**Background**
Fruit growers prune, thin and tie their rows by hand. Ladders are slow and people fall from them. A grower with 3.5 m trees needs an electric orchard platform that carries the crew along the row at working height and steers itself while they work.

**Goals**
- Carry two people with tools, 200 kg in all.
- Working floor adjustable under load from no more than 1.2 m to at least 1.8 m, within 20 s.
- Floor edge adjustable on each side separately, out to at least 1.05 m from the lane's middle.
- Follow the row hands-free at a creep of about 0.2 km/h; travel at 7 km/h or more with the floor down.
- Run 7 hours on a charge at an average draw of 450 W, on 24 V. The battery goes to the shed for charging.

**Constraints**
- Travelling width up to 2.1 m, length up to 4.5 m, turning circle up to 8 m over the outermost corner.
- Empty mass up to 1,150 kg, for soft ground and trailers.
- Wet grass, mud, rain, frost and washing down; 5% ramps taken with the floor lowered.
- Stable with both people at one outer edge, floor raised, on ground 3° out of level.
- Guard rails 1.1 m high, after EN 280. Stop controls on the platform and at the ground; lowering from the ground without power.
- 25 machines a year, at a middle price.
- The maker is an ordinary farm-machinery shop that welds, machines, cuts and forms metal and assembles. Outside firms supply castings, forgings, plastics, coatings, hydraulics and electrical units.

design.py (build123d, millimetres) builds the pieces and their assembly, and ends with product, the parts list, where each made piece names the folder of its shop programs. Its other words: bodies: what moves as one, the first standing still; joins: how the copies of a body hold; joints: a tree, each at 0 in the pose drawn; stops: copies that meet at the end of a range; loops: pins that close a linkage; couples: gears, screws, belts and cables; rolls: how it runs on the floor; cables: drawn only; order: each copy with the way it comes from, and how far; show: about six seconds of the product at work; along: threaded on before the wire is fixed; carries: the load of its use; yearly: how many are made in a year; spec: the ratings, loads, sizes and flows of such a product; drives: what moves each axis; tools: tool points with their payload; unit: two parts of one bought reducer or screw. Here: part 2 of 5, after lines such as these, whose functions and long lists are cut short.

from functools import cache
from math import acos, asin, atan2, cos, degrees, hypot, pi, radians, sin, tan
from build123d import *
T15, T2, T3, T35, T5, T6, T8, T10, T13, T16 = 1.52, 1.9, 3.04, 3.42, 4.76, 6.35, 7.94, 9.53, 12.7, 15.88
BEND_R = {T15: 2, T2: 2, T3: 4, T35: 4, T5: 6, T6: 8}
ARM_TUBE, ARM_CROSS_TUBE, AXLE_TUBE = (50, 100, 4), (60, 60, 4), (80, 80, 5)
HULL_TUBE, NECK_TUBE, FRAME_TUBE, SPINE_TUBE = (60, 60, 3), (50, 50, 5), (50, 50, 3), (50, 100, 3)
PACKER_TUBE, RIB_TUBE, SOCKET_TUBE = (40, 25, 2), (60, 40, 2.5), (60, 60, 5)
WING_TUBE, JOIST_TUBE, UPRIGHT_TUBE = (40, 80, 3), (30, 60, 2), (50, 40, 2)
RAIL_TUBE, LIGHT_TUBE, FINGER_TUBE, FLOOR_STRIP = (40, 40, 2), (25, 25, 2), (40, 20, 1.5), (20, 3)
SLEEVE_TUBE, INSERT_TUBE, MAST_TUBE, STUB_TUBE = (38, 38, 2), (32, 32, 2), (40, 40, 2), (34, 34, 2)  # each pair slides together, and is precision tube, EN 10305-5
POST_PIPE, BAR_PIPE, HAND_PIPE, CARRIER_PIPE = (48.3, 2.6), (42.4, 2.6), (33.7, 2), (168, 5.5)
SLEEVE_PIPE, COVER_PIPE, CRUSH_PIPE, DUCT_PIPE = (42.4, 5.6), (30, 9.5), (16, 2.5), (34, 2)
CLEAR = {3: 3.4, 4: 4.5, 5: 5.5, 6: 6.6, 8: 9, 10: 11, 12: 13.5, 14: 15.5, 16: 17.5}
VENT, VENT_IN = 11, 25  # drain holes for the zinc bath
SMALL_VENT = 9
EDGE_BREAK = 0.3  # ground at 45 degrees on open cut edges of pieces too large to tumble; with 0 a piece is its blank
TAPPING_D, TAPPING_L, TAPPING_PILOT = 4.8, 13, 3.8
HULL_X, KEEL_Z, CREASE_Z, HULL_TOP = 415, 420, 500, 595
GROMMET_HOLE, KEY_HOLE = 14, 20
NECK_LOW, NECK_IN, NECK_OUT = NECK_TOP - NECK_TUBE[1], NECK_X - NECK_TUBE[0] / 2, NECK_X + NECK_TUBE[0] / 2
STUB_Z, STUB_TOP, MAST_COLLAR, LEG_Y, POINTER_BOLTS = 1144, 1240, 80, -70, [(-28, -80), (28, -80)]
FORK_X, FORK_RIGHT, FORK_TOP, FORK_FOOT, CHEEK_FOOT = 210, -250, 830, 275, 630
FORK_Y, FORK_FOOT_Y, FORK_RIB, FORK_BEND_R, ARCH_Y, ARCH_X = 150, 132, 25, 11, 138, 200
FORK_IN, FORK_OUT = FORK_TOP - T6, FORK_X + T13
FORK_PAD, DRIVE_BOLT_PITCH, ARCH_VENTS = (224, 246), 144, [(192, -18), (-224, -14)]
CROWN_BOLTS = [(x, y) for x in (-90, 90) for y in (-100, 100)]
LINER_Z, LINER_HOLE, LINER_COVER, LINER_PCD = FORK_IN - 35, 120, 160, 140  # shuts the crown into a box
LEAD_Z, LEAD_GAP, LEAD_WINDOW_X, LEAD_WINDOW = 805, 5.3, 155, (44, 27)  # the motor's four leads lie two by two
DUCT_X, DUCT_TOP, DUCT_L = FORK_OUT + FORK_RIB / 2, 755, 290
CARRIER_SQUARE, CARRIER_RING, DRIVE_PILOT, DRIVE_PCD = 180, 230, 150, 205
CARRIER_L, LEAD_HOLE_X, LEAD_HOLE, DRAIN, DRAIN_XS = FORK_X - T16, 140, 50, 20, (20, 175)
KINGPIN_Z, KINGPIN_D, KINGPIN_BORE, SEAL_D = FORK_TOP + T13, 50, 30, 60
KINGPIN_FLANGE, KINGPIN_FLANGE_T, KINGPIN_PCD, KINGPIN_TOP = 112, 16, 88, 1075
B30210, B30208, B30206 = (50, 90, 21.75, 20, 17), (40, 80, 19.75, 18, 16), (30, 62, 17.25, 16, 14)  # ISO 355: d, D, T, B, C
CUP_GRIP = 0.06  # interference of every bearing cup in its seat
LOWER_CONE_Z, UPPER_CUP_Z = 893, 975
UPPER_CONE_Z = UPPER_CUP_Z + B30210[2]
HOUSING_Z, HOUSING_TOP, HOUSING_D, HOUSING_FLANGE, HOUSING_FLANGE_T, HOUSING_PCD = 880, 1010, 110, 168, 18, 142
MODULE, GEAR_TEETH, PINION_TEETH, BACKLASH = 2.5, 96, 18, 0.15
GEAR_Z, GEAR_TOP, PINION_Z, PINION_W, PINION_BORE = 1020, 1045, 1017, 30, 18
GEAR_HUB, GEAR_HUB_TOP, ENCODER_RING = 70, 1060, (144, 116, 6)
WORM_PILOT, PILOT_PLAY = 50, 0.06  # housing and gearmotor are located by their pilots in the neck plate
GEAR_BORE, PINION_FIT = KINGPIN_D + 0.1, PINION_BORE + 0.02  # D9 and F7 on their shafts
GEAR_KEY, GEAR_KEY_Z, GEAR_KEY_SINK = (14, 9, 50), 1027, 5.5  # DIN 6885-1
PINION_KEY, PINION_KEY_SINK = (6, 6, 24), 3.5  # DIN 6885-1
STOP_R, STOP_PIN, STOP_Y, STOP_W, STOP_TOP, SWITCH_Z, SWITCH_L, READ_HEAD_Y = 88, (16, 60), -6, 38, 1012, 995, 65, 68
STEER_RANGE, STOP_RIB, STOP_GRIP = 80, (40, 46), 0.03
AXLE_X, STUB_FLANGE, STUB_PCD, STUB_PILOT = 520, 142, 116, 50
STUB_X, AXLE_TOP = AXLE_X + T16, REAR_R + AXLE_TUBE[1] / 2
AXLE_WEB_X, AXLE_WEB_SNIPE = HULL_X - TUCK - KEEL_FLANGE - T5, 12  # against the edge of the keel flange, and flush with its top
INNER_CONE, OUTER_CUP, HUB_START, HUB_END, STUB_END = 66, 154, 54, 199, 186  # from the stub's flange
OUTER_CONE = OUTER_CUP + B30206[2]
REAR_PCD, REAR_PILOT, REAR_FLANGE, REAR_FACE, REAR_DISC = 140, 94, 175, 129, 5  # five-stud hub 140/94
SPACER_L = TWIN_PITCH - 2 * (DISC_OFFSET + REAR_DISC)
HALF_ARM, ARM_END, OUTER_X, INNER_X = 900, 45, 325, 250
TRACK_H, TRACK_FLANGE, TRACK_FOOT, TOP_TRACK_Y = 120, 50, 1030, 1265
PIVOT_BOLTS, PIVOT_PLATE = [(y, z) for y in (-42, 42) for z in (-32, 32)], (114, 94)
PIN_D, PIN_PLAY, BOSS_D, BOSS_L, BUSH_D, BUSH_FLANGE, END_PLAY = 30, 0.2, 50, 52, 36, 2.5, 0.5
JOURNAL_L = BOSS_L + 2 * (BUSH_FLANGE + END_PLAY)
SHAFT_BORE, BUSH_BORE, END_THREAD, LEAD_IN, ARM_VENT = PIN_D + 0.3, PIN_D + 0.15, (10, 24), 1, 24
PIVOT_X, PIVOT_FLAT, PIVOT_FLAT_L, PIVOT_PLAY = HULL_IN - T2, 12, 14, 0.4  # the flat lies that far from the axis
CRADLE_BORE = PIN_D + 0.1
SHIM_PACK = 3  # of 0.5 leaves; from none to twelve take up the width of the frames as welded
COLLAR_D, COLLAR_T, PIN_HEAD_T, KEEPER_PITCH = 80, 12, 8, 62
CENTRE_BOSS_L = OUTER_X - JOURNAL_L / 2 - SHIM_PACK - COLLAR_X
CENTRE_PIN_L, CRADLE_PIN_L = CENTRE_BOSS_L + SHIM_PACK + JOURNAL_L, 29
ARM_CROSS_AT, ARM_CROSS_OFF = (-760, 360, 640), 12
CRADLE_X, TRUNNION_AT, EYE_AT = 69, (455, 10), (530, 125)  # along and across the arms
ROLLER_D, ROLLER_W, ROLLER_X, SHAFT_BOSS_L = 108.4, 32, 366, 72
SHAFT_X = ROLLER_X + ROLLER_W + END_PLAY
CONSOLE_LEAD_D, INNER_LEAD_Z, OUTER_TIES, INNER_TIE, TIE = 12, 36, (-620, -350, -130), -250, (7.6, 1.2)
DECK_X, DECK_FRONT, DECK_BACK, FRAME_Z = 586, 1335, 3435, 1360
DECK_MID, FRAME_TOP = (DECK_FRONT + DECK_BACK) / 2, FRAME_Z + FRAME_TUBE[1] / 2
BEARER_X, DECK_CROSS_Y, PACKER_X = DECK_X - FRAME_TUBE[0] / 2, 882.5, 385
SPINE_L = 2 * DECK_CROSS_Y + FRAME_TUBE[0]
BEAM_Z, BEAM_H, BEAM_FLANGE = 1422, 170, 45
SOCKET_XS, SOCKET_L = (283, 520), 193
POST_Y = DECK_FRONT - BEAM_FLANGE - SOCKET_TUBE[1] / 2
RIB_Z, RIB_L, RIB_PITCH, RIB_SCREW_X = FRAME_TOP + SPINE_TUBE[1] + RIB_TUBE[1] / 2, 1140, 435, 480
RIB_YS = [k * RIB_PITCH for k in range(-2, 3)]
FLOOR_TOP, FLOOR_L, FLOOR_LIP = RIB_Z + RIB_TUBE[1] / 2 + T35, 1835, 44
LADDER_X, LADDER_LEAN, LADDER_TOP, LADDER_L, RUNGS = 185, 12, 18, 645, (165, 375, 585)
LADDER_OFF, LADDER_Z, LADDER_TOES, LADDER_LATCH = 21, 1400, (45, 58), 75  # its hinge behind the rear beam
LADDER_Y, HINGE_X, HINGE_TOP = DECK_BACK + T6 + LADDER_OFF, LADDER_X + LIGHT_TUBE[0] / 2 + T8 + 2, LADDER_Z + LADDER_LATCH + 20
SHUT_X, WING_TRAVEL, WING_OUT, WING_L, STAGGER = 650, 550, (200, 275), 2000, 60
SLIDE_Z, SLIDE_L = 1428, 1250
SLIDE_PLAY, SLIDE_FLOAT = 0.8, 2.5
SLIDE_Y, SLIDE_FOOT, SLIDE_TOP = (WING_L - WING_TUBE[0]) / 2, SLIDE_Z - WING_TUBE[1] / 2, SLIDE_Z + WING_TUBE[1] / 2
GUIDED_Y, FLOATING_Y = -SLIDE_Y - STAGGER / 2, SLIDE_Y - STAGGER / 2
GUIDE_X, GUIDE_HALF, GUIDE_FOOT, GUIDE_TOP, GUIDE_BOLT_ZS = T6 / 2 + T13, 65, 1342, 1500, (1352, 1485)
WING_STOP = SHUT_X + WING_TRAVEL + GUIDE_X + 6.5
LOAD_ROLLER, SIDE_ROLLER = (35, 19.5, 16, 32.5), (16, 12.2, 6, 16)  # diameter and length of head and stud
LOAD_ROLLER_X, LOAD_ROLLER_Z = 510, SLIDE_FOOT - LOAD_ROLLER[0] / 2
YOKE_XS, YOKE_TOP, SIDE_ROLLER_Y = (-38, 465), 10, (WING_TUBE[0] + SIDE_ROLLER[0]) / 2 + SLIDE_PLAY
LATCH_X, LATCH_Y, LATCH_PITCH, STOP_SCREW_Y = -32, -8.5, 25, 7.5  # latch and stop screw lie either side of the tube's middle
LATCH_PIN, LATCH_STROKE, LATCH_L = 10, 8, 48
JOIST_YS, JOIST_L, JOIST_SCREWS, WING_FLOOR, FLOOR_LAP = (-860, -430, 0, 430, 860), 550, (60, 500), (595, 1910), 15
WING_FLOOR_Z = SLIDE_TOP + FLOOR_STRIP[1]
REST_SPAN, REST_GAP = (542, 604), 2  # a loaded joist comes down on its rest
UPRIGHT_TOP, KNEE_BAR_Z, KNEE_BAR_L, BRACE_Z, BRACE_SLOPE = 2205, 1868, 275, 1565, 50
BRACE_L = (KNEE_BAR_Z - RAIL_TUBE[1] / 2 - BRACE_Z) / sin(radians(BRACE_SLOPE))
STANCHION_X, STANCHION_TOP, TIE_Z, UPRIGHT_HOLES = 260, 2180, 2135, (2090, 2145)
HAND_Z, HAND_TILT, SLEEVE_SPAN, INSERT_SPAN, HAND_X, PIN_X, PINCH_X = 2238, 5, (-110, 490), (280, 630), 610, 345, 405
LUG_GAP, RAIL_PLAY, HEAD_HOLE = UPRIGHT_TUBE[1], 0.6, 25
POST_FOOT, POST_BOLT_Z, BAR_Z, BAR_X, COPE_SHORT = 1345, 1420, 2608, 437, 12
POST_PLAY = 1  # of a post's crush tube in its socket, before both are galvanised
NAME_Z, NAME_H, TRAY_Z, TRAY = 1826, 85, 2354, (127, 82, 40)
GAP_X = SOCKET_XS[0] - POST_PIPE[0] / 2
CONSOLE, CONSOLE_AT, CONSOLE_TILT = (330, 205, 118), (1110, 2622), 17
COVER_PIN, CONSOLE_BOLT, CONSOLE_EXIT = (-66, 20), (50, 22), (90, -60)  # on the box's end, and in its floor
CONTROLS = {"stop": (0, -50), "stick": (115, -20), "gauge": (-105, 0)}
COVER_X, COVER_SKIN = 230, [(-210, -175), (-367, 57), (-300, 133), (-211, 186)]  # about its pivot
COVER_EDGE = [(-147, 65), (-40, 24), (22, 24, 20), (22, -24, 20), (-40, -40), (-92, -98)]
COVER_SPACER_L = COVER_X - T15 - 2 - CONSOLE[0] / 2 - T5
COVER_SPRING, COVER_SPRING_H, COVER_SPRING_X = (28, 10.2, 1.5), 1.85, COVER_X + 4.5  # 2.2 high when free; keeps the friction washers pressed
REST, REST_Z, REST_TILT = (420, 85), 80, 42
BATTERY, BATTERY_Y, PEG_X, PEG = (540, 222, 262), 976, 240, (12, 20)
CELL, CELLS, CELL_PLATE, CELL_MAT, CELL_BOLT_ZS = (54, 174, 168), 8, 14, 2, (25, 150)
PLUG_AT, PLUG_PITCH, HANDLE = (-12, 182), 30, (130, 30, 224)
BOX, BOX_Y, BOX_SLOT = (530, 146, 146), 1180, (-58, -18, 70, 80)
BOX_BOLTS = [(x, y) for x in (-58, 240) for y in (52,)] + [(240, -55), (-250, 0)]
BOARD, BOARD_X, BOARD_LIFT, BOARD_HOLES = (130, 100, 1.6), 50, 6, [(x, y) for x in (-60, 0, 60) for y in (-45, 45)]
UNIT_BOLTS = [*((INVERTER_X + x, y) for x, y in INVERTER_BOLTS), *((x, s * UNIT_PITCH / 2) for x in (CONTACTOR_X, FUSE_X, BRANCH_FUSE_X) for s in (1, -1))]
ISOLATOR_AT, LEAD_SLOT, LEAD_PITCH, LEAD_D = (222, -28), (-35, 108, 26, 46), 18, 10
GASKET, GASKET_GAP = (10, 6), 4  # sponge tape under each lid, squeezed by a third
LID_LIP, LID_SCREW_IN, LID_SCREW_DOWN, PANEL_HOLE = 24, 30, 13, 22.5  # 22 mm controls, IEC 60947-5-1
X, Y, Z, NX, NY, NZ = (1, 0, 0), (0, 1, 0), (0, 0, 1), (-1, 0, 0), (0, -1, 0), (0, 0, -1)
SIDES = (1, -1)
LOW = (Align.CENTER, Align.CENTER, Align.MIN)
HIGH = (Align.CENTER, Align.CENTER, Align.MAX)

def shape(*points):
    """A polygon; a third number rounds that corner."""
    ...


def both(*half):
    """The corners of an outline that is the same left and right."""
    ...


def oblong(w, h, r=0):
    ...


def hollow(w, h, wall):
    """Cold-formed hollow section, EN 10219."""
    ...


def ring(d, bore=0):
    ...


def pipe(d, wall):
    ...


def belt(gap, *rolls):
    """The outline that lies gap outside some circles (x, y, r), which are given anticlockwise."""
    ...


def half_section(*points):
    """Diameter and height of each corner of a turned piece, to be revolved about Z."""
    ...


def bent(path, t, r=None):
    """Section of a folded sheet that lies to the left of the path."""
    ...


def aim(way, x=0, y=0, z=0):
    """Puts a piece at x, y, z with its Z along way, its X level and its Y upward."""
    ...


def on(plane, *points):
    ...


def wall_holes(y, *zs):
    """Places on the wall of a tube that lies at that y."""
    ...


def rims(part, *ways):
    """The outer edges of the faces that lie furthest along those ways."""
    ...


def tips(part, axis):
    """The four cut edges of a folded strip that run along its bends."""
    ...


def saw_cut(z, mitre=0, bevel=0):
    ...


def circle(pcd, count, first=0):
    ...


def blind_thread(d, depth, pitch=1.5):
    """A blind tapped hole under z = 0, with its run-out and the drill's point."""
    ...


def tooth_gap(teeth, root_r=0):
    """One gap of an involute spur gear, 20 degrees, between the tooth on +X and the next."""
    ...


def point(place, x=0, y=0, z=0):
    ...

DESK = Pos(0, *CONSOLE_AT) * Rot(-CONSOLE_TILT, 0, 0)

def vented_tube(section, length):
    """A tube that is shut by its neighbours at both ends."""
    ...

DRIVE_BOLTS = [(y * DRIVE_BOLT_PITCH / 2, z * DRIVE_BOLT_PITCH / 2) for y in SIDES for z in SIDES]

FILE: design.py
def make_fork_top(edge_break=EDGE_BREAK):
    with BuildPart() as part:
        extrude(Plane.XZ * bent([(FORK_OUT + FORK_RIB, 0), (FORK_RIGHT, 0), (FORK_RIGHT, CHEEK_FOOT - FORK_TOP)], T6, FORK_BEND_R), amount=FORK_Y, both=True)
        if edge_break:
            chamfer(rims(part, X, Y, NY, NZ), edge_break)
        Hole(SEAL_D / 2 + 0.25, 2 * T6)
        with Locations(*circle(KINGPIN_PCD, 6), *CROWN_BOLTS):
            Hole(CLEAR[12] / 2, 2 * T6)
    return part.part


def make_fork_arch():
    right, foot = FORK_RIGHT + T6, CHEEK_FOOT - FORK_IN
    with BuildPart() as part:
        extrude(shape((FORK_X, foot), (FORK_X, 0), (right + 12, 0), (right, -12), (right, foot), (-ARCH_X, foot), (-ARCH_X, -84, 50), (0, -38, 520), (ARCH_X, -84, 50), (ARCH_X, foot)), amount=T8)
        with Locations(*ARCH_VENTS):
            Hole(VENT / 2)
    return part.part


def make_rear_arch():
    arch = make_fork_arch()
    with BuildPart() as part:
        add(arch)
        extrude(Pos(LEAD_WINDOW_X, LEAD_Z - FORK_IN) * oblong(*LEAD_WINDOW, 8), amount=T8, mode=Mode.SUBTRACT)
    return part.part


def make_fork_liner():
    left, right = FORK_X, FORK_RIGHT + T6
    with BuildPart() as part:
        extrude(Pos((left + right) / 2, 0) * oblong(left - right, 2 * ARCH_Y), amount=T5)
        Hole(LINER_HOLE / 2)
        with Locations(*circle(LINER_PCD, 3, 90)):
            Hole(6 / 2)
    return part.part


def make_liner_cover():
    with BuildPart() as part:
        extrude(ring(LINER_COVER), amount=T2)
        with Locations(*circle(LINER_PCD, 3, 90)):
            Hole(CLEAR[6] / 2)
    return part.part


def make_lead_duct():
    with BuildPart() as part:
        extrude(pipe(*DUCT_PIPE), amount=DUCT_L)
    return part.part


def make_fork_pad():
    with BuildPart() as part:
        extrude(oblong(*FORK_PAD, 12), amount=T13)
        Hole(SEAL_D / 2 + 0.25)
        with Locations(*circle(KINGPIN_PCD, 6), *CROWN_BOLTS):
            Hole(CLEAR[12] / 2)
    return part.part


def make_carrier_plate():
    with BuildPart() as part:
        extrude(oblong(CARRIER_SQUARE, CARRIER_SQUARE, 16), amount=T16)
        Hole(55)
        with Locations(*DRIVE_BOLTS):
            Hole(16 / 2)
    return part.part


def make_carrier_tube():
    with BuildPart() as part:
        extrude(pipe(*CARRIER_PIPE), amount=CARRIER_L)
        with on(Plane.YZ.offset(CARRIER_PIPE[0] / 2), (0, LEAD_HOLE_X)):
            Hole(LEAD_HOLE / 2, 15)
        with wall_holes(-CARRIER_PIPE[0] / 2, *DRAIN_XS):
            Hole(DRAIN / 2, 15)
    return part.part


def make_carrier_ring():
    with BuildPart() as part:
        extrude(ring(CARRIER_RING, DRIVE_PILOT + 0.5), amount=T16)
        with Locations(*circle(DRIVE_PCD, 4)):
            Hole(CLEAR[14] / 2)
    return part.part


# ---- Kingpin and steering gear
def kingpin_profile():
    seat, nut = LOWER_CONE_Z - KINGPIN_Z, GEAR_HUB_TOP - KINGPIN_Z
    top, flange, d = KINGPIN_TOP - KINGPIN_Z, KINGPIN_FLANGE, KINGPIN_D
    return [(SEAL_D - 2, -10), (SEAL_D, -9), (SEAL_D, 0), (flange, 0), (flange, KINGPIN_FLANGE_T - 2), (flange - 4, KINGPIN_FLANGE_T), (SEAL_D, KINGPIN_FLANGE_T),
            (SEAL_D, seat - 1), (SEAL_D - 2, seat), (d, seat), (d, nut - 5), (d - 2.4, nut - 5), (d - 2.4, nut - 1), (d, nut - 1), (d, top - 1.2), (d - 2.4, top)]


def make_kingpin():  # its end takes a KM10 locknut, M50 x 1.5
    profile, (key_w, _, key_l) = kingpin_profile(), GEAR_KEY
    with BuildPart() as part:
        revolve(half_section(*profile, (KINGPIN_BORE, profile[-1][1]), (KINGPIN_BORE, profile[0][1])), Axis.Z)
        with Locations(*circle(KINGPIN_PCD, 6)):
            Hole(12 / 2, KINGPIN_FLANGE_T)
        with BuildSketch(Plane.YZ.offset(KINGPIN_D / 2 - GEAR_KEY_SINK)):
            with Locations((0, GEAR_KEY_Z - KINGPIN_Z)):
                SlotOverall(key_l, key_w, rotation=90)
        extrude(amount=GEAR_KEY_SINK, mode=Mode.SUBTRACT)
    return part.part


def make_kingpin_housing():
    top, face, seat = HOUSING_TOP - HOUSING_Z, NECK_LOW - HOUSING_Z, B30210[1] - CUP_GRIP
    pilot = HOUSING_D - PILOT_PLAY
    lower, upper = LOWER_CONE_Z + B30210[2] - HOUSING_Z, UPPER_CUP_Z - HOUSING_Z
    with BuildPart() as part:
        revolve(half_section(
            (HOUSING_D - 4, 0), (HOUSING_D, 2), (HOUSING_D, face - HOUSING_FLANGE_T), (HOUSING_FLANGE, face - HOUSING_FLANGE_T), (HOUSING_FLANGE, face),
            (pilot, face), (pilot, top - 1), (pilot - 2, top), (seat + 2, top), (seat, top - 1), (seat, upper), (seat - 10, upper),
            (seat - 10, lower), (seat, lower), (seat, 1), (seat + 2, 0)), Axis.Z)
        with Locations(*circle(HOUSING_PCD, 4, 45)):
            Hole(CLEAR[12] / 2)
    return part.part


def gear_blank():
    top, web, tip = GEAR_TOP - UPPER_CONE_Z, GEAR_Z - UPPER_CONE_Z, MODULE * (GEAR_TEETH + 2)
    bore, end, spigot = GEAR_BORE, GEAR_HUB_TOP - UPPER_CONE_Z, ENCODER_RING[1] - 0.1
    return [(GEAR_HUB - 2, 0), (GEAR_HUB, 1), (GEAR_HUB, web - 5), (spigot - 1, web - 5), (spigot, web - 4.5), (spigot, web),
            (tip, web), (tip, top), (GEAR_HUB + 10, top), (GEAR_HUB + 10, end), (bore + 2, end), (bore, end - 1), (bore, 1), (bore + 2, 0)]


def make_steering_gear():
    top = GEAR_HUB_TOP - UPPER_CONE_Z
    with BuildPart() as part:
        revolve(half_section(*gear_blank()), Axis.Z)
        extrude([Rot(0, 0, 360 * k / GEAR_TEETH) * tooth_gap(GEAR_TEETH) for k in range(GEAR_TEETH)], amount=top, dir=Z, mode=Mode.SUBTRACT)
        extrude(shape(*((x, s * GEAR_KEY[0] / 2) for x, s in ((0, 1), (GEAR_KEYWAY, 1), (GEAR_KEYWAY, -1), (0, -1)))), amount=top, mode=Mode.SUBTRACT)
        with Locations((0, -STOP_R)):
            Hole((STOP_PIN[0] - STOP_GRIP) / 2)
        with Locations(*POINTER_BOLTS):
            Hole(8 / 2)
    return part.part


def pinion_blank():
    tip, bore = MODULE * (PINION_TEETH + 2), PINION_FIT
    return [(tip, 0), (tip, PINION_W), (bore + 1.6, PINION_W), (bore, PINION_W - 0.8), (bore, 0.8), (bore + 1.6, 0)]


def make_steering_pinion():
    with BuildPart() as part:
        revolve(half_section(*pinion_blank()), Axis.Z)
        extrude([Rot(0, 0, 360 * k / PINION_TEETH) * tooth_gap(PINION_TEETH, 1.1) for k in range(PINION_TEETH)], amount=PINION_W, dir=Z, mode=Mode.SUBTRACT)
        extrude(shape(*((x, s * PINION_KEY[0] / 2) for x, s in ((0, 1), (PINION_KEYWAY, 1), (PINION_KEYWAY, -1), (0, -1)))), amount=PINION_W, mode=Mode.SUBTRACT)
    return part.part


GEAR_KEYWAY = KINGPIN_D / 2 - GEAR_KEY_SINK + GEAR_KEY[1] + 0.2
PINION_KEYWAY = PINION_BORE / 2 - PINION_KEY_SINK + PINION_KEY[1] + 0.3


# ---- Rear axle
def make_axle_beam():
    with BuildPart() as part:
        extrude(hollow(*AXLE_TUBE), amount=2 * AXLE_X)
    return part.part


def make_axle_web():  # shuts the bulkheads into a box and takes a wheel's drag into the hull; its cut corners drain zinc and rain
    half = AXLE_TUBE[0] / 2
    with BuildPart() as part:
        extrude(shape(*both((half - AXLE_WEB_SNIPE, 0), (half, AXLE_WEB_SNIPE), (half, KEEL_Z + T5 - AXLE_TOP))), amount=T5)
    return part.part


def make_axle_flange():
    with BuildPart() as part:
        extrude(ring(STUB_FLANGE + 4, STUB_PILOT + 0.4), amount=T16)
        with Locations(*circle(STUB_PCD, 4)):
            Hole(12 / 2)
    return part.part


def make_stub_axle():  # its end takes a KM5 locknut, M25 x 1.5
    inner, outer, step = B30208[0], B30206[0], INNER_CONE + B30208[2] + 4
    with BuildPart() as part:
        revolve(half_section(
            (0, -8), (STUB_PILOT - 2, -8), (STUB_PILOT, -7), (STUB_PILOT, 0), (STUB_FLANGE, 0), (STUB_FLANGE, 16), (60, 16), (50, 21), (50, INNER_CONE - 1),
            (48, INNER_CONE), (inner, INNER_CONE), (inner, step), (outer, OUTER_CUP - 6), (outer, OUTER_CONE - 4), (22.6, OUTER_CONE - 4),
            (22.6, OUTER_CONE - 0.5), (25, OUTER_CONE - 0.5), (25, STUB_END - 1.2), (22.6, STUB_END), (0, STUB_END)), Axis.Z)
        with Locations(*circle(STUB_PCD, 4)):
            Hole(CLEAR[12] / 2)
    return part.part


def make_rear_hub():
    pilot, inner, outer, shoulder = REAR_PILOT - 0.2, B30208[1] - CUP_GRIP, B30206[1] - CUP_GRIP, INNER_CONE + B30208[2]
    with BuildPart() as part:
        revolve(half_section(
            (98, HUB_START), (100, HUB_START + 1), (100, REAR_FACE - 18), (REAR_FLANGE, REAR_FACE - 18), (REAR_FLANGE, REAR_FACE), (pilot, REAR_FACE),
            (pilot, HUB_END - 1), (pilot - 2, HUB_END), (outer + 2, HUB_END), (outer, HUB_END - 1), (outer, OUTER_CUP), (54, OUTER_CUP), (54, shoulder + 8),
            (70, shoulder), (inner, shoulder), (inner, HUB_START + 1), (inner + 2, HUB_START)), Axis.Z)
        with Locations(*circle(REAR_PCD, 5, 90)):
            Hole(14 / 2)
    return part.part


def make_twin_spacer():
    with BuildPart() as part:
        revolve(half_section((REAR_FLANGE, 0), (REAR_FLANGE, SPACER_L), (REAR_PILOT + 2, SPACER_L), (REAR_PILOT, SPACER_L - 1), (REAR_PILOT, 1), (REAR_PILOT + 2, 0)), Axis.Z)
        with Locations(*circle(REAR_PCD, 5, 90)):
            Hole(CLEAR[14] / 2)
    return part.part


# ---- Scissor. Bosses and cradle plates are bored as loose pieces, and welded on mandrels that keep each pair in line
CRADLE_SPAN = (ARM_CROSS_AT[1] + ARM_CROSS_TUBE[0] / 2, ARM_CROSS_AT[2] - ARM_CROSS_TUBE[0] / 2)
KEEPERS = circle(KEEPER_PITCH, 2)
JOURNAL_D = PIN_D - PIN_PLAY


def make_scissor_arm():
    half = HALF_ARM + ARM_END
    with BuildPart() as part:
        extrude(hollow(*ARM_TUBE), amount=half, both=True)
        with on(Plane.YZ, *((0, k * HALF_ARM) for k in (-1, 0, 1))):
            Hole(BOSS_D / 2)
        with on(Plane.YZ, *((ARM_CROSS_OFF, z) for z in ARM_CROSS_AT)):
            Hole(ARM_VENT / 2)
    return part.part


def make_arm_cap():
    with BuildPart() as part:
        extrude(oblong(ARM_TUBE[0] - 3, ARM_TUBE[1] - 3, 7), amount=T3)
        with Locations((0, -34)):
            Hole(VENT / 2)
    return part.part


def arm_cross_tube(half):
    with BuildPart() as part:
        extrude(hollow(*ARM_CROSS_TUBE), amount=half, both=True)
    return part.part


def make_outer_cross_tube():
    return arm_cross_tube(OUTER_X - ARM_TUBE[0] / 2)


def make_bridge_tube():  # on top of the outer arms, where the inner ones fold under it
    return arm_cross_tube(OUTER_X + 10)


def make_inner_cross_tube():
    return arm_cross_tube(INNER_X - ARM_TUBE[0] / 2)


def make_trunnion_plate():
    (start, end), (y, z) = CRADLE_SPAN, TRUNNION_AT
    with BuildPart() as part:
        extrude(shape((start - y, -37 - z), (end - y, -37 - z), (end - y, 13 - z), (40, 44, 30), (-40, 44, 20), (start - y, 13 - z)), amount=T13)
        Hole(CRADLE_BORE / 2)
        with Locations(*KEEPERS):
            Hole(8 / 2)
    return part.part


def make_eye_plate():
    (start, end), (y, z) = CRADLE_SPAN, EYE_AT
    with BuildPart() as part:
        extrude(shape((start - y, 58 - z), (end - y - 20, -10 - z), (end - y, -10 - z), (end - y, 36 - z), (44, 44, 30), (-36, 44, 30), (start - y, 102 - z)), amount=T13)
        Hole(CRADLE_BORE / 2)
        with Locations(*KEEPERS):
            Hole(8 / 2)
    return part.part


def boss_section(length, bore):
    d = BOSS_D - 0.2
    return half_section((d, 0), (d, length), (bore + 1, length), (bore, length - 0.5), (bore, 0.5), (bore + 1, 0))


def make_bush_boss():
    with BuildPart() as part:
        revolve(boss_section(BOSS_L, BUSH_D), Axis.Z)
    return part.part


def make_shaft_boss():
    with BuildPart() as part:
        revolve(boss_section(SHAFT_BOSS_L, SHAFT_BORE), Axis.Z)
        with wall_holes(BOSS_D / 2, SHAFT_BOSS_L - 9):
            Hole(8 / 2, 14)
    return part.part


def make_centre_boss():
    d = BOSS_D - 0.2
    with BuildPart() as part:
        revolve(half_section((COLLAR_D, 0), (COLLAR_D, COLLAR_T), (d, COLLAR_T), (d, CENTRE_BOSS_L - 1), (d - 2, CENTRE_BOSS_L), (PIN_D + 1, CENTRE_BOSS_L), (PIN_D, CENTRE_BOSS_L - 0.5), (PIN_D, 0.5), (PIN_D + 1, 0)), Axis.Z)
        with Locations(*KEEPERS):
            Hole(8 / 2)
    return part.part


def flanged_pin(length):
    with BuildPart() as part:
        revolve(half_section((0, -PIN_HEAD_T), (COLLAR_D - 2, -PIN_HEAD_T), (COLLAR_D, 1 - PIN_HEAD_T), (COLLAR_D, 0), (JOURNAL_D, 0), (JOURNAL_D, length - 1), (JOURNAL_D - 2, length), (0, length)), Axis.Z)
        with Locations(*KEEPERS):
            Hole(CLEAR[8] / 2)
    return part.part


def make_centre_pin():
    return flanged_pin(CENTRE_PIN_L)


def make_cradle_pin():
    return flanged_pin(CRADLE_PIN_L)


def make_pivot_plate():
    bore = PIN_D + PIVOT_PLAY
    with BuildPart() as part:
        extrude(oblong(*PIVOT_PLATE, 8), amount=T13)
        with BuildSketch():
            Circle(bore / 2)
            with Locations((0, PIVOT_FLAT + (PIVOT_PLAY + bore) / 2)):
                Rectangle(bore, bore, mode=Mode.SUBTRACT)
        extrude(amount=T13, mode=Mode.SUBTRACT)
        with Locations(*PIVOT_BOLTS):
            Hole(10 / 2)
    return part.part


def make_pivot_shim():  # leaves the scissor room to run into its tracks, and fills that room afterwards
    with BuildPart() as part:
        extrude(oblong(*PIVOT_PLATE, 8), amount=T2)
        with Locations(*PIVOT_BOLTS, (0, 0)):
            Hole(CLEAR[10] / 2)
    return part.part


def tapped_shaft(half):
    with BuildPart() as part:
        extrude(ring(PIN_D), amount=half, both=True)
        chamfer(part.edges().filter_by(GeomType.CIRCLE), LEAD_IN)
        for turn in (0, 180):
            revolve(Rot(turn, 0, 0) * Pos(0, 0, half) * blind_thread(*END_THREAD), Axis.Z, mode=Mode.SUBTRACT)
    return part.part


def make_pivot_shaft():  # shut in between the webs of the tracks and screwed to both; its flats key it to the pivot plates
    shaft = tapped_shaft(PIVOT_X)
    with BuildPart() as part:
        add(shaft)
        with Locations(*((0, PIVOT_FLAT + PIN_D / 2, s * PIVOT_X) for s in SIDES)):
            Box(PIN_D, PIN_D, 2 * PIVOT_FLAT_L, mode=Mode.SUBTRACT)
    return part.part


def pivot_sleeve(arm_x):
    """Fills the shaft between an arm and the shims at its pivot plate."""
    with BuildPart() as part:
        extrude(pipe(*SLEEVE_PIPE), amount=PIVOT_X - T13 - SHIM_PACK - arm_x - JOURNAL_L / 2)
    return part.part


def make_lower_pivot_sleeve():
    return pivot_sleeve(OUTER_X)


def make_upper_pivot_sleeve():
    return pivot_sleeve(INNER_X)


def make_end_washer():
    with BuildPart() as part:
        extrude(ring(46), amount=T5)
        Hole(CLEAR[10] / 2)
    return part.part


def make_roller_shaft():
    return tapped_shaft(SHAFT_X)


def roller_sleeve(arm_x):
    with BuildPart() as part:
        extrude(pipe(*SLEEVE_PIPE), amount=ROLLER_X - END_PLAY - arm_x - BOSS_L / 2)
    return part.part


def make_long_sleeve():
    return roller_sleeve(INNER_X)


def make_short_sleeve():
    return roller_sleeve(OUTER_X)


def make_roller():
    bore = SHAFT_BORE
    with BuildPart() as part:
        revolve(half_section((ROLLER_D - 4, 0), (ROLLER_D, 2), (ROLLER_D, ROLLER_W - 2), (ROLLER_D - 4, ROLLER_W), (bore + 2, ROLLER_W), (bore, ROLLER_W - 1), (bore, 1), (bore + 2, 0)), Axis.Z)
    return part.part


# ---- Centre deck
def make_track_cap():
    with BuildPart() as part:
        extrude(oblong(TRACK_FLANGE, TRACK_H, 6), amount=T3)
    return part.part


def make_packer():
    with BuildPart() as part:
        extrude(hollow(*PACKER_TUBE), amount=FRAME_TUBE[0] / 2, both=True)
    return part.part


def make_track_backer():
    with BuildPart() as part:
        extrude(hollow(*PACKER_TUBE), amount=DECK_CROSS_Y + FRAME_TUBE[0])
    return part.part


def make_deck_cross_tube():
    return vented_tube(FRAME_TUBE, 2 * BEARER_X - FRAME_TUBE[0])


def make_bearer():
    with BuildPart() as part:
        extrude(hollow(*FRAME_TUBE), amount=DECK_BACK - DECK_MID, both=True)
        with wall_holes(-FRAME_TUBE[1] / 2, *(s * (DECK_BACK - DECK_MID - VENT_IN) for s in SIDES)):
            Hole(VENT / 2, 6)
    return part.part


def make_joist_rest():
    (inner, outer), height = REST_SPAN, WING_FLOOR_Z - JOIST_TUBE[1] - REST_GAP - FRAME_TOP
    with BuildPart() as part:
        extrude(shape((inner, 0), (DECK_X - 6, 0), (outer, 10), (outer, height, 3), (inner, height, 3)), amount=T10 / 2, both=True)
    return part.part


def make_spine():
    with BuildPart() as part:
        extrude(hollow(*SPINE_TUBE), amount=SPINE_L / 2, both=True)
    return part.part


def make_floor_rib():
    with BuildPart() as part:
        extrude(hollow(*RIB_TUBE), amount=RIB_L / 2, both=True)
        with wall_holes(RIB_TUBE[1] / 2, -RIB_SCREW_X, RIB_SCREW_X):
            Hole(5 / 2, 5)
    return part.part


def make_front_beam(edge_break=EDGE_BREAK):
    half = BEAM_H / 2
    with BuildPart() as part:
        extrude(Plane.YZ * bent([(-BEAM_FLANGE, -half), (0, -half), (0, half), (-BEAM_FLANGE, half)], T5), amount=DECK_X, both=True)
        if edge_break:  # both flanges; the ends are capped
            chamfer(tips(part, Axis.X), edge_break)
        with on(Plane.XZ, (-25, 52)):
            Hole(VENT / 2, 2 * T5)
    return part.part


def make_beam_cap():
    with BuildPart() as part:
        extrude(oblong(BEAM_FLANGE, BEAM_H, 6), amount=T3)
    return part.part


def make_rear_beam(edge_break=EDGE_BREAK):
    low, high, ear, x = -FRAME_TUBE[1] / 2, LADDER_Z - FRAME_Z, HINGE_TOP - FRAME_Z, HINGE_X + T10 / 2
    with BuildPart() as part:
        extrude(shape(*both((DECK_X, low), (DECK_X, high, 8), (x + 45, high, 15), (x + 12, ear, 5), (x - 12, ear, 5), (x - 45, high, 15))), amount=T6)
        if edge_break:
            chamfer(rims(part, Z, NZ), edge_break)
    return part.part


def make_socket():
    with BuildPart() as part:
        extrude(hollow(*SOCKET_TUBE), amount=SOCKET_L)
        with on(Plane.YZ, (0, POST_BOLT_Z - BEAM_Z + BEAM_H / 2)):
            Hole(CLEAR[10] / 2)
    return part.part


def slide_windows(top, clear=0):
    """The ways of the two slide tubes, which rest on y = 0."""
    half = WING_TUBE[0] / 2 + SLIDE_FLOAT + clear / 2
    return [Pos(s * STAGGER / 2, 0) * shape(*both((half, -clear, 3), (half, top, 3))) for s in SIDES]


def make_guide_plate():
    front, back = DECK_FRONT - DECK_MID + SLIDE_Y, SLIDE_Y - SPINE_L / 2
    with BuildPart() as part:
        extrude(shape(*((y, z - SLIDE_FOOT) for y, z in ((front, GUIDE_FOOT), (back, GUIDE_FOOT), (back, GUIDE_TOP), (front, GUIDE_TOP)))), amount=T6 / 2, both=True)
        extrude(slide_windows(WING_TUBE[1] + 3, 2), amount=T6, both=True, mode=Mode.SUBTRACT)
        with Locations(*((0, z - SLIDE_FOOT) for z in GUIDE_BOLT_ZS)):
            Hole(CLEAR[6] / 2)
    return part.part


def make_centre_guide():
    with BuildPart() as part:
        extrude(shape(*both((GUIDE_HALF, GUIDE_FOOT - SLIDE_FOOT, 5), (GUIDE_HALF, GUIDE_TOP - 4 - SLIDE_FOOT, 5))), amount=T13)
        extrude(slide_windows(WING_TUBE[1] + 1.5 * SLIDE_PLAY), amount=T13, mode=Mode.SUBTRACT)
        with Locations(*((0, z - SLIDE_FOOT) for z in GUIDE_BOLT_ZS)):
            Hole(CLEAR[6] / 2)
    return part.part


def make_roller_lug():  # the stud of a load roller drops into its slot
    bearer, top, slot = LOAD_ROLLER_X + FRAME_TUBE[0] - DECK_X, FRAME_TOP - LOAD_ROLLER_Z, LOAD_ROLLER[2] + 0.4
    with BuildPart() as part:
        extrude(shape((bearer, -29), (22, -22, 14), (22, top, 3), (bearer, top)), amount=T16)
        with BuildSketch():
            SlotCenterPoint((0, top / 2), (0, 0), slot)
        extrude(amount=T16, mode=Mode.SUBTRACT)
    return part.part


def make_roller_yoke():  # carries a side roller on each side of the guided tube
    beam, inner, outer = DECK_FRONT - DECK_MID - GUIDED_Y, SIDE_ROLLER_Y - 6.5, SIDE_ROLLER_Y + 7.2
    with BuildPart() as part:
        extrude(shape((beam, -25), (outer, -25, 6), (outer, YOKE_TOP), (inner, YOKE_TOP), (inner, -3, 3), (-inner, -3, 3), (-inner, YOKE_TOP), (beam, YOKE_TOP)), amount=T13 / 2, both=True)
        for s in SIDES:
            mouth = aim(Y, s * SIDE_ROLLER_Y, YOKE_TOP)
            revolve(mouth * blind_thread(SIDE_ROLLER[2], SIDE_ROLLER[3] + 2, 1), Axis(mouth), mode=Mode.SUBTRACT)
    return part.part


def make_latch_plate():
    with BuildPart() as part:
        extrude(shape((-18, -24, 8), (10 - LATCH_X, -24, 4), (10 - LATCH_X, 30, 4), (-18, 18, 8)), amount=T8)
        Hole(16 / 2)
    return part.part


def make_centre_floor(edge_break=EDGE_BREAK):  # tread plate; its raised bars are left off
    with BuildPart() as part:
        extrude(Plane.XZ * bent([(DECK_X, -FLOOR_LIP), (DECK_X, 0), (-DECK_X, 0), (-DECK_X, -FLOOR_LIP)], T35), amount=FLOOR_L / 2, both=True)
        if edge_break:  # both ends; the lips stand close over the side decks
            chamfer(rims(part, Y, NY), edge_break)
        with Locations(*((s * RIB_SCREW_X, y) for s in SIDES for y in RIB_YS)):
            Hole(CLEAR[5] / 2)
    return part.part


def make_ladder_lug():  # stays the rear beam behind each hinge plate
    with BuildPart() as part:
        extrude(shape((0, -23), (DECK_BACK - DECK_MID - SPINE_L / 2, -23), (DECK_BACK - DECK_MID - SPINE_L / 2, 23), (0, 23)), amount=T8)
    return part.part


def make_hinge_plate():
    top = HINGE_TOP - LADDER_Z
    with BuildPart() as part:
        extrude(shape((-LADDER_OFF, -60), (-8, -60, 5), (22, -15, 20), (22, top, 14), (-LADDER_OFF, top)), amount=T10)
        Hole(CLEAR[10] / 2)
        with Locations((0, LADDER_LATCH)):
            Hole(16 / 2)
    return part.part

def make_ladder_foot():  # one toe bears on the rear beam when the ladder hangs, the other when it stands up as a gate
    hanging = [((LADDER_OFF + v * sin(radians(LADDER_LEAN))) / cos(radians(LADDER_LEAN)), v) for v in LADDER_TOES]
    standing = [(-LADDER_OFF, v) for v in LADDER_TOES[::-1]]
    with BuildPart() as part:
        extrude(shape((-15, -15, 14), (15, -15, 14), *hanging, (14, 100, 5), (-14, 100, 5), *standing), amount=T8)
        with Locations((0, 0), (0, LADDER_LATCH)):
            Hole(CLEAR[10] / 2)
    return part.part


def make_ladder_stile(edge_break=EDGE_BREAK):
    with BuildPart() as part:
        extrude(hollow(*LIGHT_TUBE), amount=LADDER_L)
        if edge_break:
            chamfer(part.faces().filter_by(Axis.Z).edges(), edge_break)
    return part.part


def make_ladder_rung():
    return vented_tube(LIGHT_TUBE, 2 * LADDER_X - LIGHT_TUBE[0])


# ---- Side decks and their rails
def make_slide_tube():
    with BuildPart() as part:
        extrude(hollow(*WING_TUBE), amount=SLIDE_L + 5)
        split(bisect_by=saw_cut(SLIDE_L - WING_TUBE[0] / 2, mitre=-45), keep=Keep.BOTTOM)
    return part.part


def make_latch_tube():  # the guided slide tube, with a hole for the latch at every setting
    tube, top = make_slide_tube(), Plane.XZ.offset(-WING_TUBE[1] / 2)
    with BuildPart() as part:
        add(tube)
        with on(top, *((LATCH_Y, SLIDE_L - SHUT_X + LATCH_X - out) for out in range(0, WING_TRAVEL + 1, LATCH_PITCH))):
            Hole((LATCH_PIN + 1) / 2, 6)
        with on(top, (STOP_SCREW_Y, SLIDE_L - WING_STOP)):
            Hole(CLEAR[8] / 2, 6)
    return part.part


def make_edge_beam():
    with BuildPart() as part:
        extrude(hollow(*WING_TUBE), amount=WING_L / 2 + 5, both=True)
        split(bisect_by=saw_cut(-SLIDE_Y, mitre=45), keep=Keep.TOP)
        split(bisect_by=saw_cut(SLIDE_Y, mitre=-45), keep=Keep.BOTTOM)
    return part.part


def make_joist():
    with BuildPart() as part:
        extrude(hollow(*JOIST_TUBE), amount=JOIST_L)
        with wall_holes(JOIST_TUBE[1] / 2, *JOIST_SCREWS):
            Hole(TAPPING_PILOT / 2, 5)
        with wall_holes(-JOIST_TUBE[1] / 2, VENT_IN, JOIST_L - VENT_IN):
            Hole(VENT / 2, 5)
    return part.part


def make_inner_beam():  # ties the ends of the joists and carries the floor's inner edge
    with BuildPart() as part:
        extrude(hollow(*JOIST_TUBE), amount=JOIST_YS[-1] + JOIST_TUBE[0] / 2, both=True)
    return part.part


def make_floor_strip():  # on the edge beam; it carries the floor's outer edge, and the top walls of the joists are welded to it
    with BuildPart() as part:
        extrude(oblong(*FLOOR_STRIP), amount=WING_FLOOR[1] / 2, both=True)
    return part.part


def make_wing_floor(edge_break=EDGE_BREAK):  # tread plate; its raised bars are left off
    width, length = WING_FLOOR
    with BuildPart() as part:
        extrude(Pos(FLOOR_LAP - width / 2, 0) * oblong(width, length, 8), amount=T35)
        if edge_break:
            chamfer(rims(part, Z), edge_break)
        with Locations(*((-x, y) for x in JOIST_SCREWS for y in JOIST_YS)):
            Hole(CLEAR[5] / 2)
    return part.part


def drained_tube(section, length, plane, *holes):
    """A tube that stands on its neighbour, with holes right through the walls that face as that plane does."""
    with BuildPart() as part:
        extrude(hollow(*section), amount=length)
        with wall_holes(-section[1] / 2, VENT_IN):
            Hole(VENT / 2, 2 * section[2])
        with on(plane, *((0, z) for z in holes)):
            Hole(SMALL_VENT / 2)
    return part.part


def make_upright():
    return drained_tube(UPRIGHT_TUBE, UPRIGHT_TOP - SLIDE_TOP, Plane.XZ, *(z - SLIDE_TOP for z in UPRIGHT_HOLES))


def make_knee_bar():
    return drained_tube(RAIL_TUBE, KNEE_BAR_L, Plane.YZ, KNEE_BAR_L - VENT_IN)


def make_stanchion():
    length = STANCHION_TOP - KNEE_BAR_Z - RAIL_TUBE[1] / 2
    return drained_tube(UPRIGHT_TUBE, length, Plane.XZ, length / 2)


def make_brace():
    with BuildPart() as part:
        extrude(Pos(0, 0, -30) * hollow(*RAIL_TUBE), amount=BRACE_L + 60)
        split(bisect_by=saw_cut(0, bevel=BRACE_SLOPE), keep=Keep.TOP)
        split(bisect_by=saw_cut(BRACE_L, bevel=BRACE_SLOPE - 90), keep=Keep.BOTTOM)
        with wall_holes(-RAIL_TUBE[1] / 2, 0, BRACE_L - 10):
            Hole(VENT / 2, 4)
    return part.part


def make_tie_bar():
    return vented_tube(LIGHT_TUBE, STANCHION_X - UPRIGHT_TUBE[0])


def make_stanchion_cap():
    with BuildPart() as part:
        extrude(oblong(UPRIGHT_TUBE[0] - 2, UPRIGHT_TUBE[1] - 2, 3), amount=T8)
        Hole(16 / 2)
    return part.part


def make_rail_lug():
    with BuildPart() as part:
        extrude(shape(*both((18, -80, 4), (18, 20, 12))), amount=T5)
        Hole(CLEAR[10] / 2)
    return part.part


def make_rail_sleeve(edge_break=EDGE_BREAK):
    start, end = SLEEVE_SPAN
    with BuildPart() as part:
        extrude(Pos(0, 0, start) * hollow(*SLEEVE_TUBE), amount=end - start)
        if edge_break:
            chamfer(part.faces().filter_by(Axis.Z).edges(), edge_break)
        for z, d in ((0, CRUSH_PIPE[0]), (PIN_X, CLEAR[8])):
            with on(Plane.YZ, (0, z)):
                Hole(d / 2)
        with wall_holes(-SLEEVE_TUBE[1] / 2, PINCH_X):
            Hole(CLEAR[8] / 2, 4)
        for s, d in ((1, HEAD_HOLE), (-1, CLEAR[16])):
            y = s * (SLEEVE_TUBE[1] - SLEEVE_TUBE[2]) / 2
            with wall_holes(y, (STANCHION_X + y * sin(radians(HAND_TILT))) / cos(radians(HAND_TILT))):
                Hole(d / 2, 4)
    return part.part


def make_rail_insert():
    start, end = INSERT_SPAN
    with BuildPart() as part:
        extrude(hollow(*INSERT_TUBE), amount=end - start)
        with on(Plane.YZ, *((0, PIN_X - start + k * 20) for k in (-2, -1, 0))):
            Hole(CLEAR[8] / 2)
        with on(Plane.YZ, (0, HAND_X - start)):
            Hole(SMALL_VENT / 2)
    return part.part


def crush_tube(length):
    """Welded across a hollow section, so that a bolt clamps solid steel."""
    with BuildPart() as part:
        extrude(pipe(*CRUSH_PIPE), amount=length / 2, both=True)
    return part.part


def make_rail_crush_tube():
    return crush_tube(LUG_GAP - RAIL_PLAY)


def make_post_crush_tube():
    return crush_tube(SOCKET_TUBE[0] - 2 * SOCKET_TUBE[2] - POST_PLAY)


def make_side_rail():
    half = SLIDE_Y - INSERT_TUBE[0] / 2
    with BuildPart() as part:
        extrude(pipe(*HAND_PIPE), amount=half, both=True)
        with wall_holes(-HAND_PIPE[0] / 2, VENT_IN - half, half - VENT_IN):
            Hole(VENT / 2, 6)
    return part.part


# ---- Front rail
def make_front_post():
    with BuildPart() as part:
        extrude(pipe(*POST_PIPE), amount=BAR_Z - COPE_SHORT - POST_FOOT)
        with on(Plane.YZ, (0, BAR_Z - POST_FOOT)):
            Hole(BAR_PIPE[0] / 2)
        with on(Plane.YZ, (0, POST_BOLT_Z - POST_FOOT)):
            Hole(CRUSH_PIPE[0] / 2)
        with wall_holes(POST_PIPE[0] / 2, BAR_Z - POST_FOOT - 60):
            Hole(VENT / 2, 6)
    return part.part


def make_grab_bar():
    with BuildPart() as part:
        extrude(pipe(*BAR_PIPE), amount=BAR_X, both=True)
    return part.part


def make_name_plate(edge_break=EDGE_BREAK):
    with BuildPart() as part:
        extrude(oblong(2 * GAP_X, NAME_H), amount=T5 / 2, both=True)
        if edge_break:  # the ends are welded to the posts
            chamfer(part.edges().filter_by(Axis.X), edge_break)
    return part.part


def make_tool_tray(edge_break=EDGE_BREAK):
    front, depth, lip = TRAY
    with BuildPart() as part:
        extrude(Plane.YZ * bent([(0, front), (0, 0), (depth, 0), (depth, lip)], T2), amount=GAP_X, both=True)
        if edge_break:
            chamfer([*tips(part, Axis.X), *rims(part, X, NX)], edge_break)
    return part.part


def make_console_bracket():
    _, y, z = point(DESK.inverse(), 0, POST_Y, BAR_Z)
    with BuildPart() as part:
        extrude(shape((COVER_PIN[0] - 20, 2, 12), (y - 50, 2), (y + 32, z - 40, 28), (y + 32, z + 32, 28), (y - 30, z + 32, 10), (y - 70, 40), (COVER_PIN[0] - 20, 40, 12)), amount=T5)
        for place, d in (((y, z), BAR_PIPE[0] + 0.4), (COVER_PIN, CLEAR[10]), (CONSOLE_BOLT, CLEAR[6])):
            with Locations(place):
                Hole(d / 2)
    return part.part


# ---- Stainless boxes: a folded tub, two welded walls and a screwed lid
def tub_section(size):
    w, _, h = size
    return Plane.XZ * bent([(-w / 2, h - GASKET_GAP), (-w / 2, 0), (w / 2, 0), (w / 2, h - GASKET_GAP)], T2)


def lid_screws(size):
    return [(s * (size[0] / 2 - LID_SCREW_IN), size[2] - LID_SCREW_DOWN) for s in SIDES]


def box_wall(size, bolts=()):
    w, _, h = size
    with BuildPart() as part:
        extrude(shape(*both((w / 2, 0, BEND_R[T2] + T2), (w / 2, h - GASKET_GAP))), amount=T2)
        with Locations(*lid_screws(size)):
            Hole(TAPPING_PILOT / 2)
        for place in bolts:
            with Locations(place):
                Hole(CLEAR[6] / 2)
    return part.part


def box_lid(size, controls, edge_break):
    w, depth, h = size
    y = depth / 2 + T2
    with BuildPart() as part:
        extrude(Plane.YZ * bent([(y, -LID_LIP), (y, T2), (-y, T2), (-y, -LID_LIP)], T2), amount=w / 2, both=True)
        if edge_break:
            chamfer(rims(part, X, NX, NZ), edge_break)
        with on(Plane.XZ, *((x, z - h) for x, z in lid_screws(size))):
            Hole(CLEAR[5] / 2)
        for place in controls:
            with Locations(place):
                Hole(PANEL_HOLE / 2)
    return part.part


CELL_BOLTS = [(s * (CELLS * CELL[0] + CELL_PLATE) / 2, z) for s in SIDES for z in CELL_BOLT_ZS]


def make_battery_tub():
    with BuildPart() as part:
        extrude(tub_section(BATTERY), amount=BATTERY[1] / 2 - T2, both=True)
        extrude(Plane.YZ * Pos(0, HANDLE[2]) * oblong(*HANDLE[:2], 10), amount=BATTERY[0], both=True, mode=Mode.SUBTRACT)
        with Locations(*((s * PEG_X, 0) for s in SIDES)):
            Hole(PEG[0] / 2 + 4)
        left = Plane.YZ.offset(BATTERY[0] / 2)
        with on(left, *((PLUG_AT[0] + s * PLUG_PITCH, PLUG_AT[1]) for s in SIDES)):
            Hole(CLEAR[5] / 2, 2 * T2)
        extrude(left * Pos(*PLUG_AT) * oblong(36, 18, 8), amount=-T2, mode=Mode.SUBTRACT)
    return part.part


def make_battery_wall():
    return box_wall(BATTERY, CELL_BOLTS)


def make_battery_lid(edge_break=EDGE_BREAK):
    return box_lid(BATTERY, [], edge_break)


def make_switch_tub():
    with BuildPart() as part:
        extrude(tub_section(BOX), amount=BOX[1] / 2 - T2, both=True)
        extrude(Pos(*BOX_SLOT[:2]) * oblong(*BOX_SLOT[2:], 10), amount=T2, mode=Mode.SUBTRACT)
        with Locations(*BOX_BOLTS):
            Hole(CLEAR[6] / 2, 2 * T2)
        extrude(Plane.YZ.offset(BOX[0] / 2) * Pos(*LEAD_SLOT[:2]) * oblong(*LEAD_SLOT[2:], 10), amount=-T2, mode=Mode.SUBTRACT)
    return part.part


def make_switch_wall():
    return box_wall(BOX)


def make_switch_lid(edge_break=EDGE_BREAK):
    return box_lid(BOX, [ISOLATOR_AT], edge_break)


def make_mounting_plate():
    with BuildPart() as part:
        extrude(oblong(BOX[0] - 12, BOX[1] - 12, 6), amount=T6)
        extrude(Pos(*BOX_SLOT[:2]) * oblong(*BOX_SLOT[2:], 10), amount=T6, mode=Mode.SUBTRACT)
        with Locations(*BOX_BOLTS):
            Hole(CLEAR[6] / 2)
        with Locations(*UNIT_BOLTS):
            Hole(5 / 2)
        with Locations(*((BOARD_X + x, y) for x, y in BOARD_HOLES)):
            Hole(3 / 2)
    return part.part


def make_control_board():
    with BuildPart() as part:
        extrude(oblong(*BOARD[:2]), amount=BOARD[2])
        with Locations(*BOARD_HOLES):
            Hole(3.2 / 2)
    return part.part


def make_console_tub():
    with BuildPart() as part:
        extrude(tub_section(CONSOLE), amount=CONSOLE[1] / 2 - T2, both=True)
        for place, d in ((COVER_PIN, 10), (CONSOLE_BOLT, 6)):
            with on(Plane.YZ, place):
                Hole(CLEAR[d] / 2)
        with Locations(CONSOLE_EXIT):
            Hole(PANEL_HOLE / 2, 2 * T2)
        with Locations(*((s * 40, 40) for s in SIDES)):
            Hole(CLEAR[5] / 2, 2 * T2)
    return part.part


def make_console_wall():
    return box_wall(CONSOLE)


def make_console_lid(edge_break=EDGE_BREAK):
    return box_lid(CONSOLE, CONTROLS.values(), edge_break)


def make_hand_rest(edge_break=EDGE_BREAK):
    with BuildPart() as part:
        extrude(shape(*both((CONSOLE[0] / 2, 0), (REST[0] / 2, 30, 10), (REST[0] / 2, REST[1], 15))), amount=T3)
        for x, z in lid_screws(CONSOLE):
            extrude(Pos(x, (z - REST_Z) / sin(radians(REST_TILT)) + 2) * oblong(14, 26, 6), amount=T3, mode=Mode.SUBTRACT)
        if edge_break:  # all but the edge that is welded to the console
            chamfer([edge for edge in rims(part, Z, NZ) if edge.center().Y > 1], edge_break)
    return part.part


def make_cover_skin(edge_break=EDGE_BREAK):
    with BuildPart() as part:
        extrude(bent(COVER_SKIN[::-1], T15), amount=COVER_X - T15, both=True)
        if edge_break:  # the ends are welded to the sides
            chamfer(tips(part, Axis.Z), edge_break)
    return part.part


def make_cover_side(edge_break=EDGE_BREAK):
    first, *corners, last = COVER_SKIN
    with BuildPart() as part:
        extrude(shape(first, *((*p, BEND_R[T15] + T15) for p in corners), last, *COVER_EDGE), amount=T15)
        if edge_break:
            chamfer(rims(part, Z, NZ), edge_break)
        Hole(10.4 / 2)
    return part.part


def make_cover_spacer():
    with BuildPart() as part:
        extrude(pipe(*COVER_PIPE), amount=COVER_SPACER_L)
    return part.part


# ---- Bought: fasteners
HEX = {5: (8, 3.5, 4.7), 6: (10, 4, 5.2), 8: (13, 5.3, 6.8), 10: (16, 6.4, 8.4), 12: (18, 7.5, 10.8), 14: (21, 8.8, 12.8), 16: (24, 10, 14.8)}  # flats, head, nut
CAP_HEAD = {3: (5.5, 2.5), 5: (8.5, 4), 6: (10, 5), 8: (13, 6), 10: (16, 8), 14: (21, 12), 16: (24, 14)}  # head, key
BUTTON_HEAD = {5: (9.5, 2.75, 3), 6: (10.5, 3.3, 4), 10: (17.5, 5.5, 6)}  # head, height, key


def hexagon(flats):
    return shape(*circle(flats / cos(radians(30)), 6))


def make_bolt(d, length):
    with BuildPart() as part:
        extrude(hexagon(HEX[d][0]), amount=HEX[d][1])
        Cylinder(d / 2, length, align=HIGH)
    return part.part


def make_cap_screw(d, length):
    head, key = CAP_HEAD[d]
    with BuildPart() as part:
        revolve(half_section((0, -length), (d, -length), (d, 0), (head, 0), (head, d), (0, d)), Axis.Z)
        extrude(Pos(0, 0, d / 2) * hexagon(key), amount=d, mode=Mode.SUBTRACT)
    return part.part


def make_button_screw(d, length):
    head, height, key = BUTTON_HEAD[d]
    with BuildPart() as part:
        revolve(half_section((0, -length), (d, -length), (d, 0), (head, 0), (head, 0.2 * height), (0.8 * head, 0.7 * height), (0.45 * head, height), (0, height)), Axis.Z)
        extrude(Pos(0, 0, 0.4 * height) * hexagon(key), amount=height, mode=Mode.SUBTRACT)
    return part.part


def make_tapping_screw():
    with BuildPart() as part:
        revolve(half_section((0, -TAPPING_L), (1, -TAPPING_L), (TAPPING_D, 3.84 - TAPPING_L), (TAPPING_D, 0), (9.1, 0), (9.1, 2.3), (6.1, 3.98), (0, 3.98)), Axis.Z)
    return part.part


def make_set_screw(d, length):
    with BuildPart() as part:
        Cylinder(d / 2, length, align=HIGH)
        extrude(hexagon(d / 2), amount=-0.39 * length, mode=Mode.SUBTRACT)
    return part.part


def make_nut(d, insert=0, height=None, flats=None):
    height = height or HEX[d][2]
    with BuildPart() as part:
        extrude(hexagon(flats or HEX[d][0]), amount=height)
        if insert:
            Cylinder(0.45 * HEX[d][0], height + insert, align=LOW)
        Hole(d / 2)
    return part.part


def make_ring(d, bore, height):
    with BuildPart() as part:
        extrude(ring(d, bore), amount=height)
    return part.part


def make_cover_spring():  # a disc spring, as fitted
    d, bore, t = COVER_SPRING
    with BuildPart() as part:
        revolve(half_section((d, 0), (d, t), (bore, COVER_SPRING_H), (bore, COVER_SPRING_H - t)), Axis.Z)
    return part.part


def make_locknut(thread, d, height):
    with BuildPart() as part:
        extrude(ring(d, thread), amount=height)
        with PolarLocations(d / 2, 4):
            Box(5, 6, height, align=LOW, mode=Mode.SUBTRACT)
    return part.part


def make_key(w, h, length):
    with BuildPart() as part:
        with BuildSketch():
            SlotOverall(length, w, rotation=90)
        extrude(amount=h)
    return part.part


def make_wheel_bolt(d, hole, seat, length, flats):
    """Its 90 degree cone lies in the seat of a rim whose face is z = 0."""
    top = hole + 2 * seat
    with BuildPart() as part:
        revolve(half_section((0, (d - top) / 2 - length), (d, (d - top) / 2 - length), (d, (d - top) / 2), (top + 2, 1), (top + 2, 3), (0, 3)), Axis.Z)
        extrude(Pos(0, 0, 3) * hexagon(flats), amount=11)
    return part.part


def make_latch_body():  # z = 0 is its nose; the spring inside is left out
    bore, room = LATCH_PIN + 0.1, 18 + LATCH_STROKE
    with BuildPart() as part:
        extrude(Pos(0, 0, LATCH_L) * hexagon(19), amount=10)
        revolve(half_section((bore, 0), (15, 0), (16, 0.5), (16, LATCH_L), (0, LATCH_L), (0, room), (13, room), (13, 14), (bore, 14)), Axis.Z)
        Hole(8.1 / 2)
    return part.part


def make_latch_pin():
    d, tip, knob = LATCH_PIN, -LATCH_STROKE, LATCH_L + 11
    with BuildPart() as part:
        revolve(half_section((0, tip), (d - 2, tip), (d, tip + 1), (d, 14), (12.8, 14), (12.8, 18), (8, 18), (8, knob), (18, knob), (18, knob + 9), (31, knob + 13), (31, knob + 21, 4), (0, knob + 21)), Axis.Z)
    return part.part


def make_cable_tie(*rolls):
    width, thick = TIE
    with BuildPart() as part:
        extrude(Face(belt(thick, *rolls), [belt(0, *rolls)]), amount=width / 2, both=True)
    return part.part


# ---- Bought: bearings and seals
def make_cone(d, outer, total, width, cup_width):
    """Inner ring and rollers of a taper roller bearing; its back face is z = 0."""
    big, small = outer - 0.16 * (outer - d), outer - 0.42 * (outer - d)
    with BuildPart() as part:
        revolve(half_section((d + 2, 0), (0.55 * d + 0.45 * outer, 0), (big - 0.1, total - cup_width), (small - 0.1 + (big - small) * (total - width) / cup_width, width), (d, width), (d, 1)), Axis.Z)
    return part.part


def make_cup(d, outer, total, width, cup_width):
    big, small = outer - 0.16 * (outer - d), outer - 0.42 * (outer - d)
    with BuildPart() as part:
        revolve(half_section((big, total - cup_width), (outer, total - cup_width), (outer, total - 1), (outer - 2, total), (small, total)), Axis.Z)
    return part.part


def make_seal(shaft, outer, width):
    with BuildPart() as part:
        revolve(half_section((shaft + 4, 0), (outer, 0), (outer, width), (outer - 4, width), (outer - 4, 2), (shaft + 7, 2), (shaft + 4, width - 2), (shaft, width - 2), (shaft, width - 3)), Axis.Z)
    return part.part


def make_bush():  # pressing it in closes its bore by 0.07
    with BuildPart() as part:
        revolve(half_section((BUSH_BORE + 1, -22), (BUSH_D - 1, -22), (BUSH_D + 0.08, -21), (BUSH_D + 0.08, 0), (46, 0), (46, BUSH_FLANGE),
                             (BUSH_BORE + 2, BUSH_FLANGE), (BUSH_BORE, BUSH_FLANGE - 1), (BUSH_BORE, -21.5)), Axis.Z)
    return part.part


def make_track_roller(d, head, stud, length):
    with BuildPart() as part:
        revolve(half_section((0, -head), (0.75 * d, -head), (0.75 * d, 0.6 - head), (d, 0.6 - head, 0.5), (d, -0.6, 0.5), (0.75 * d, -0.6), (0.75 * d, 0), (stud, 0), (stud, length), (0, length)), Axis.Z)
        extrude(Pos(0, 0, -head) * hexagon(d // 4), amount=4, mode=Mode.SUBTRACT)
    return part.part


def make_dust_cap():  # its rim is 0.3 over the bore, as ISO 6194 has it for rubber-covered seals
    d = B30206[1] + 0.3
    with BuildPart() as part:
        revolve(half_section((d - 5, -8), (d - 1, -8), (d, -7), (d, 0, 1), (0, 0), (0, -2), (d - 5, -2)), Axis.Z)
    return part.part


def make_grommet():
    hole, lip = GROMMET_HOLE, GROMMET_HOLE + 5
    with BuildPart() as part:
        revolve(half_section((7, -5), (hole - 1, -5), (hole + 1.2, -2), (hole + 1.2, 0), (hole, 0), (hole, T3), (lip, T3), (lip, T3 + 2, 1), (7, T3 + 2)), Axis.Z)
    return part.part
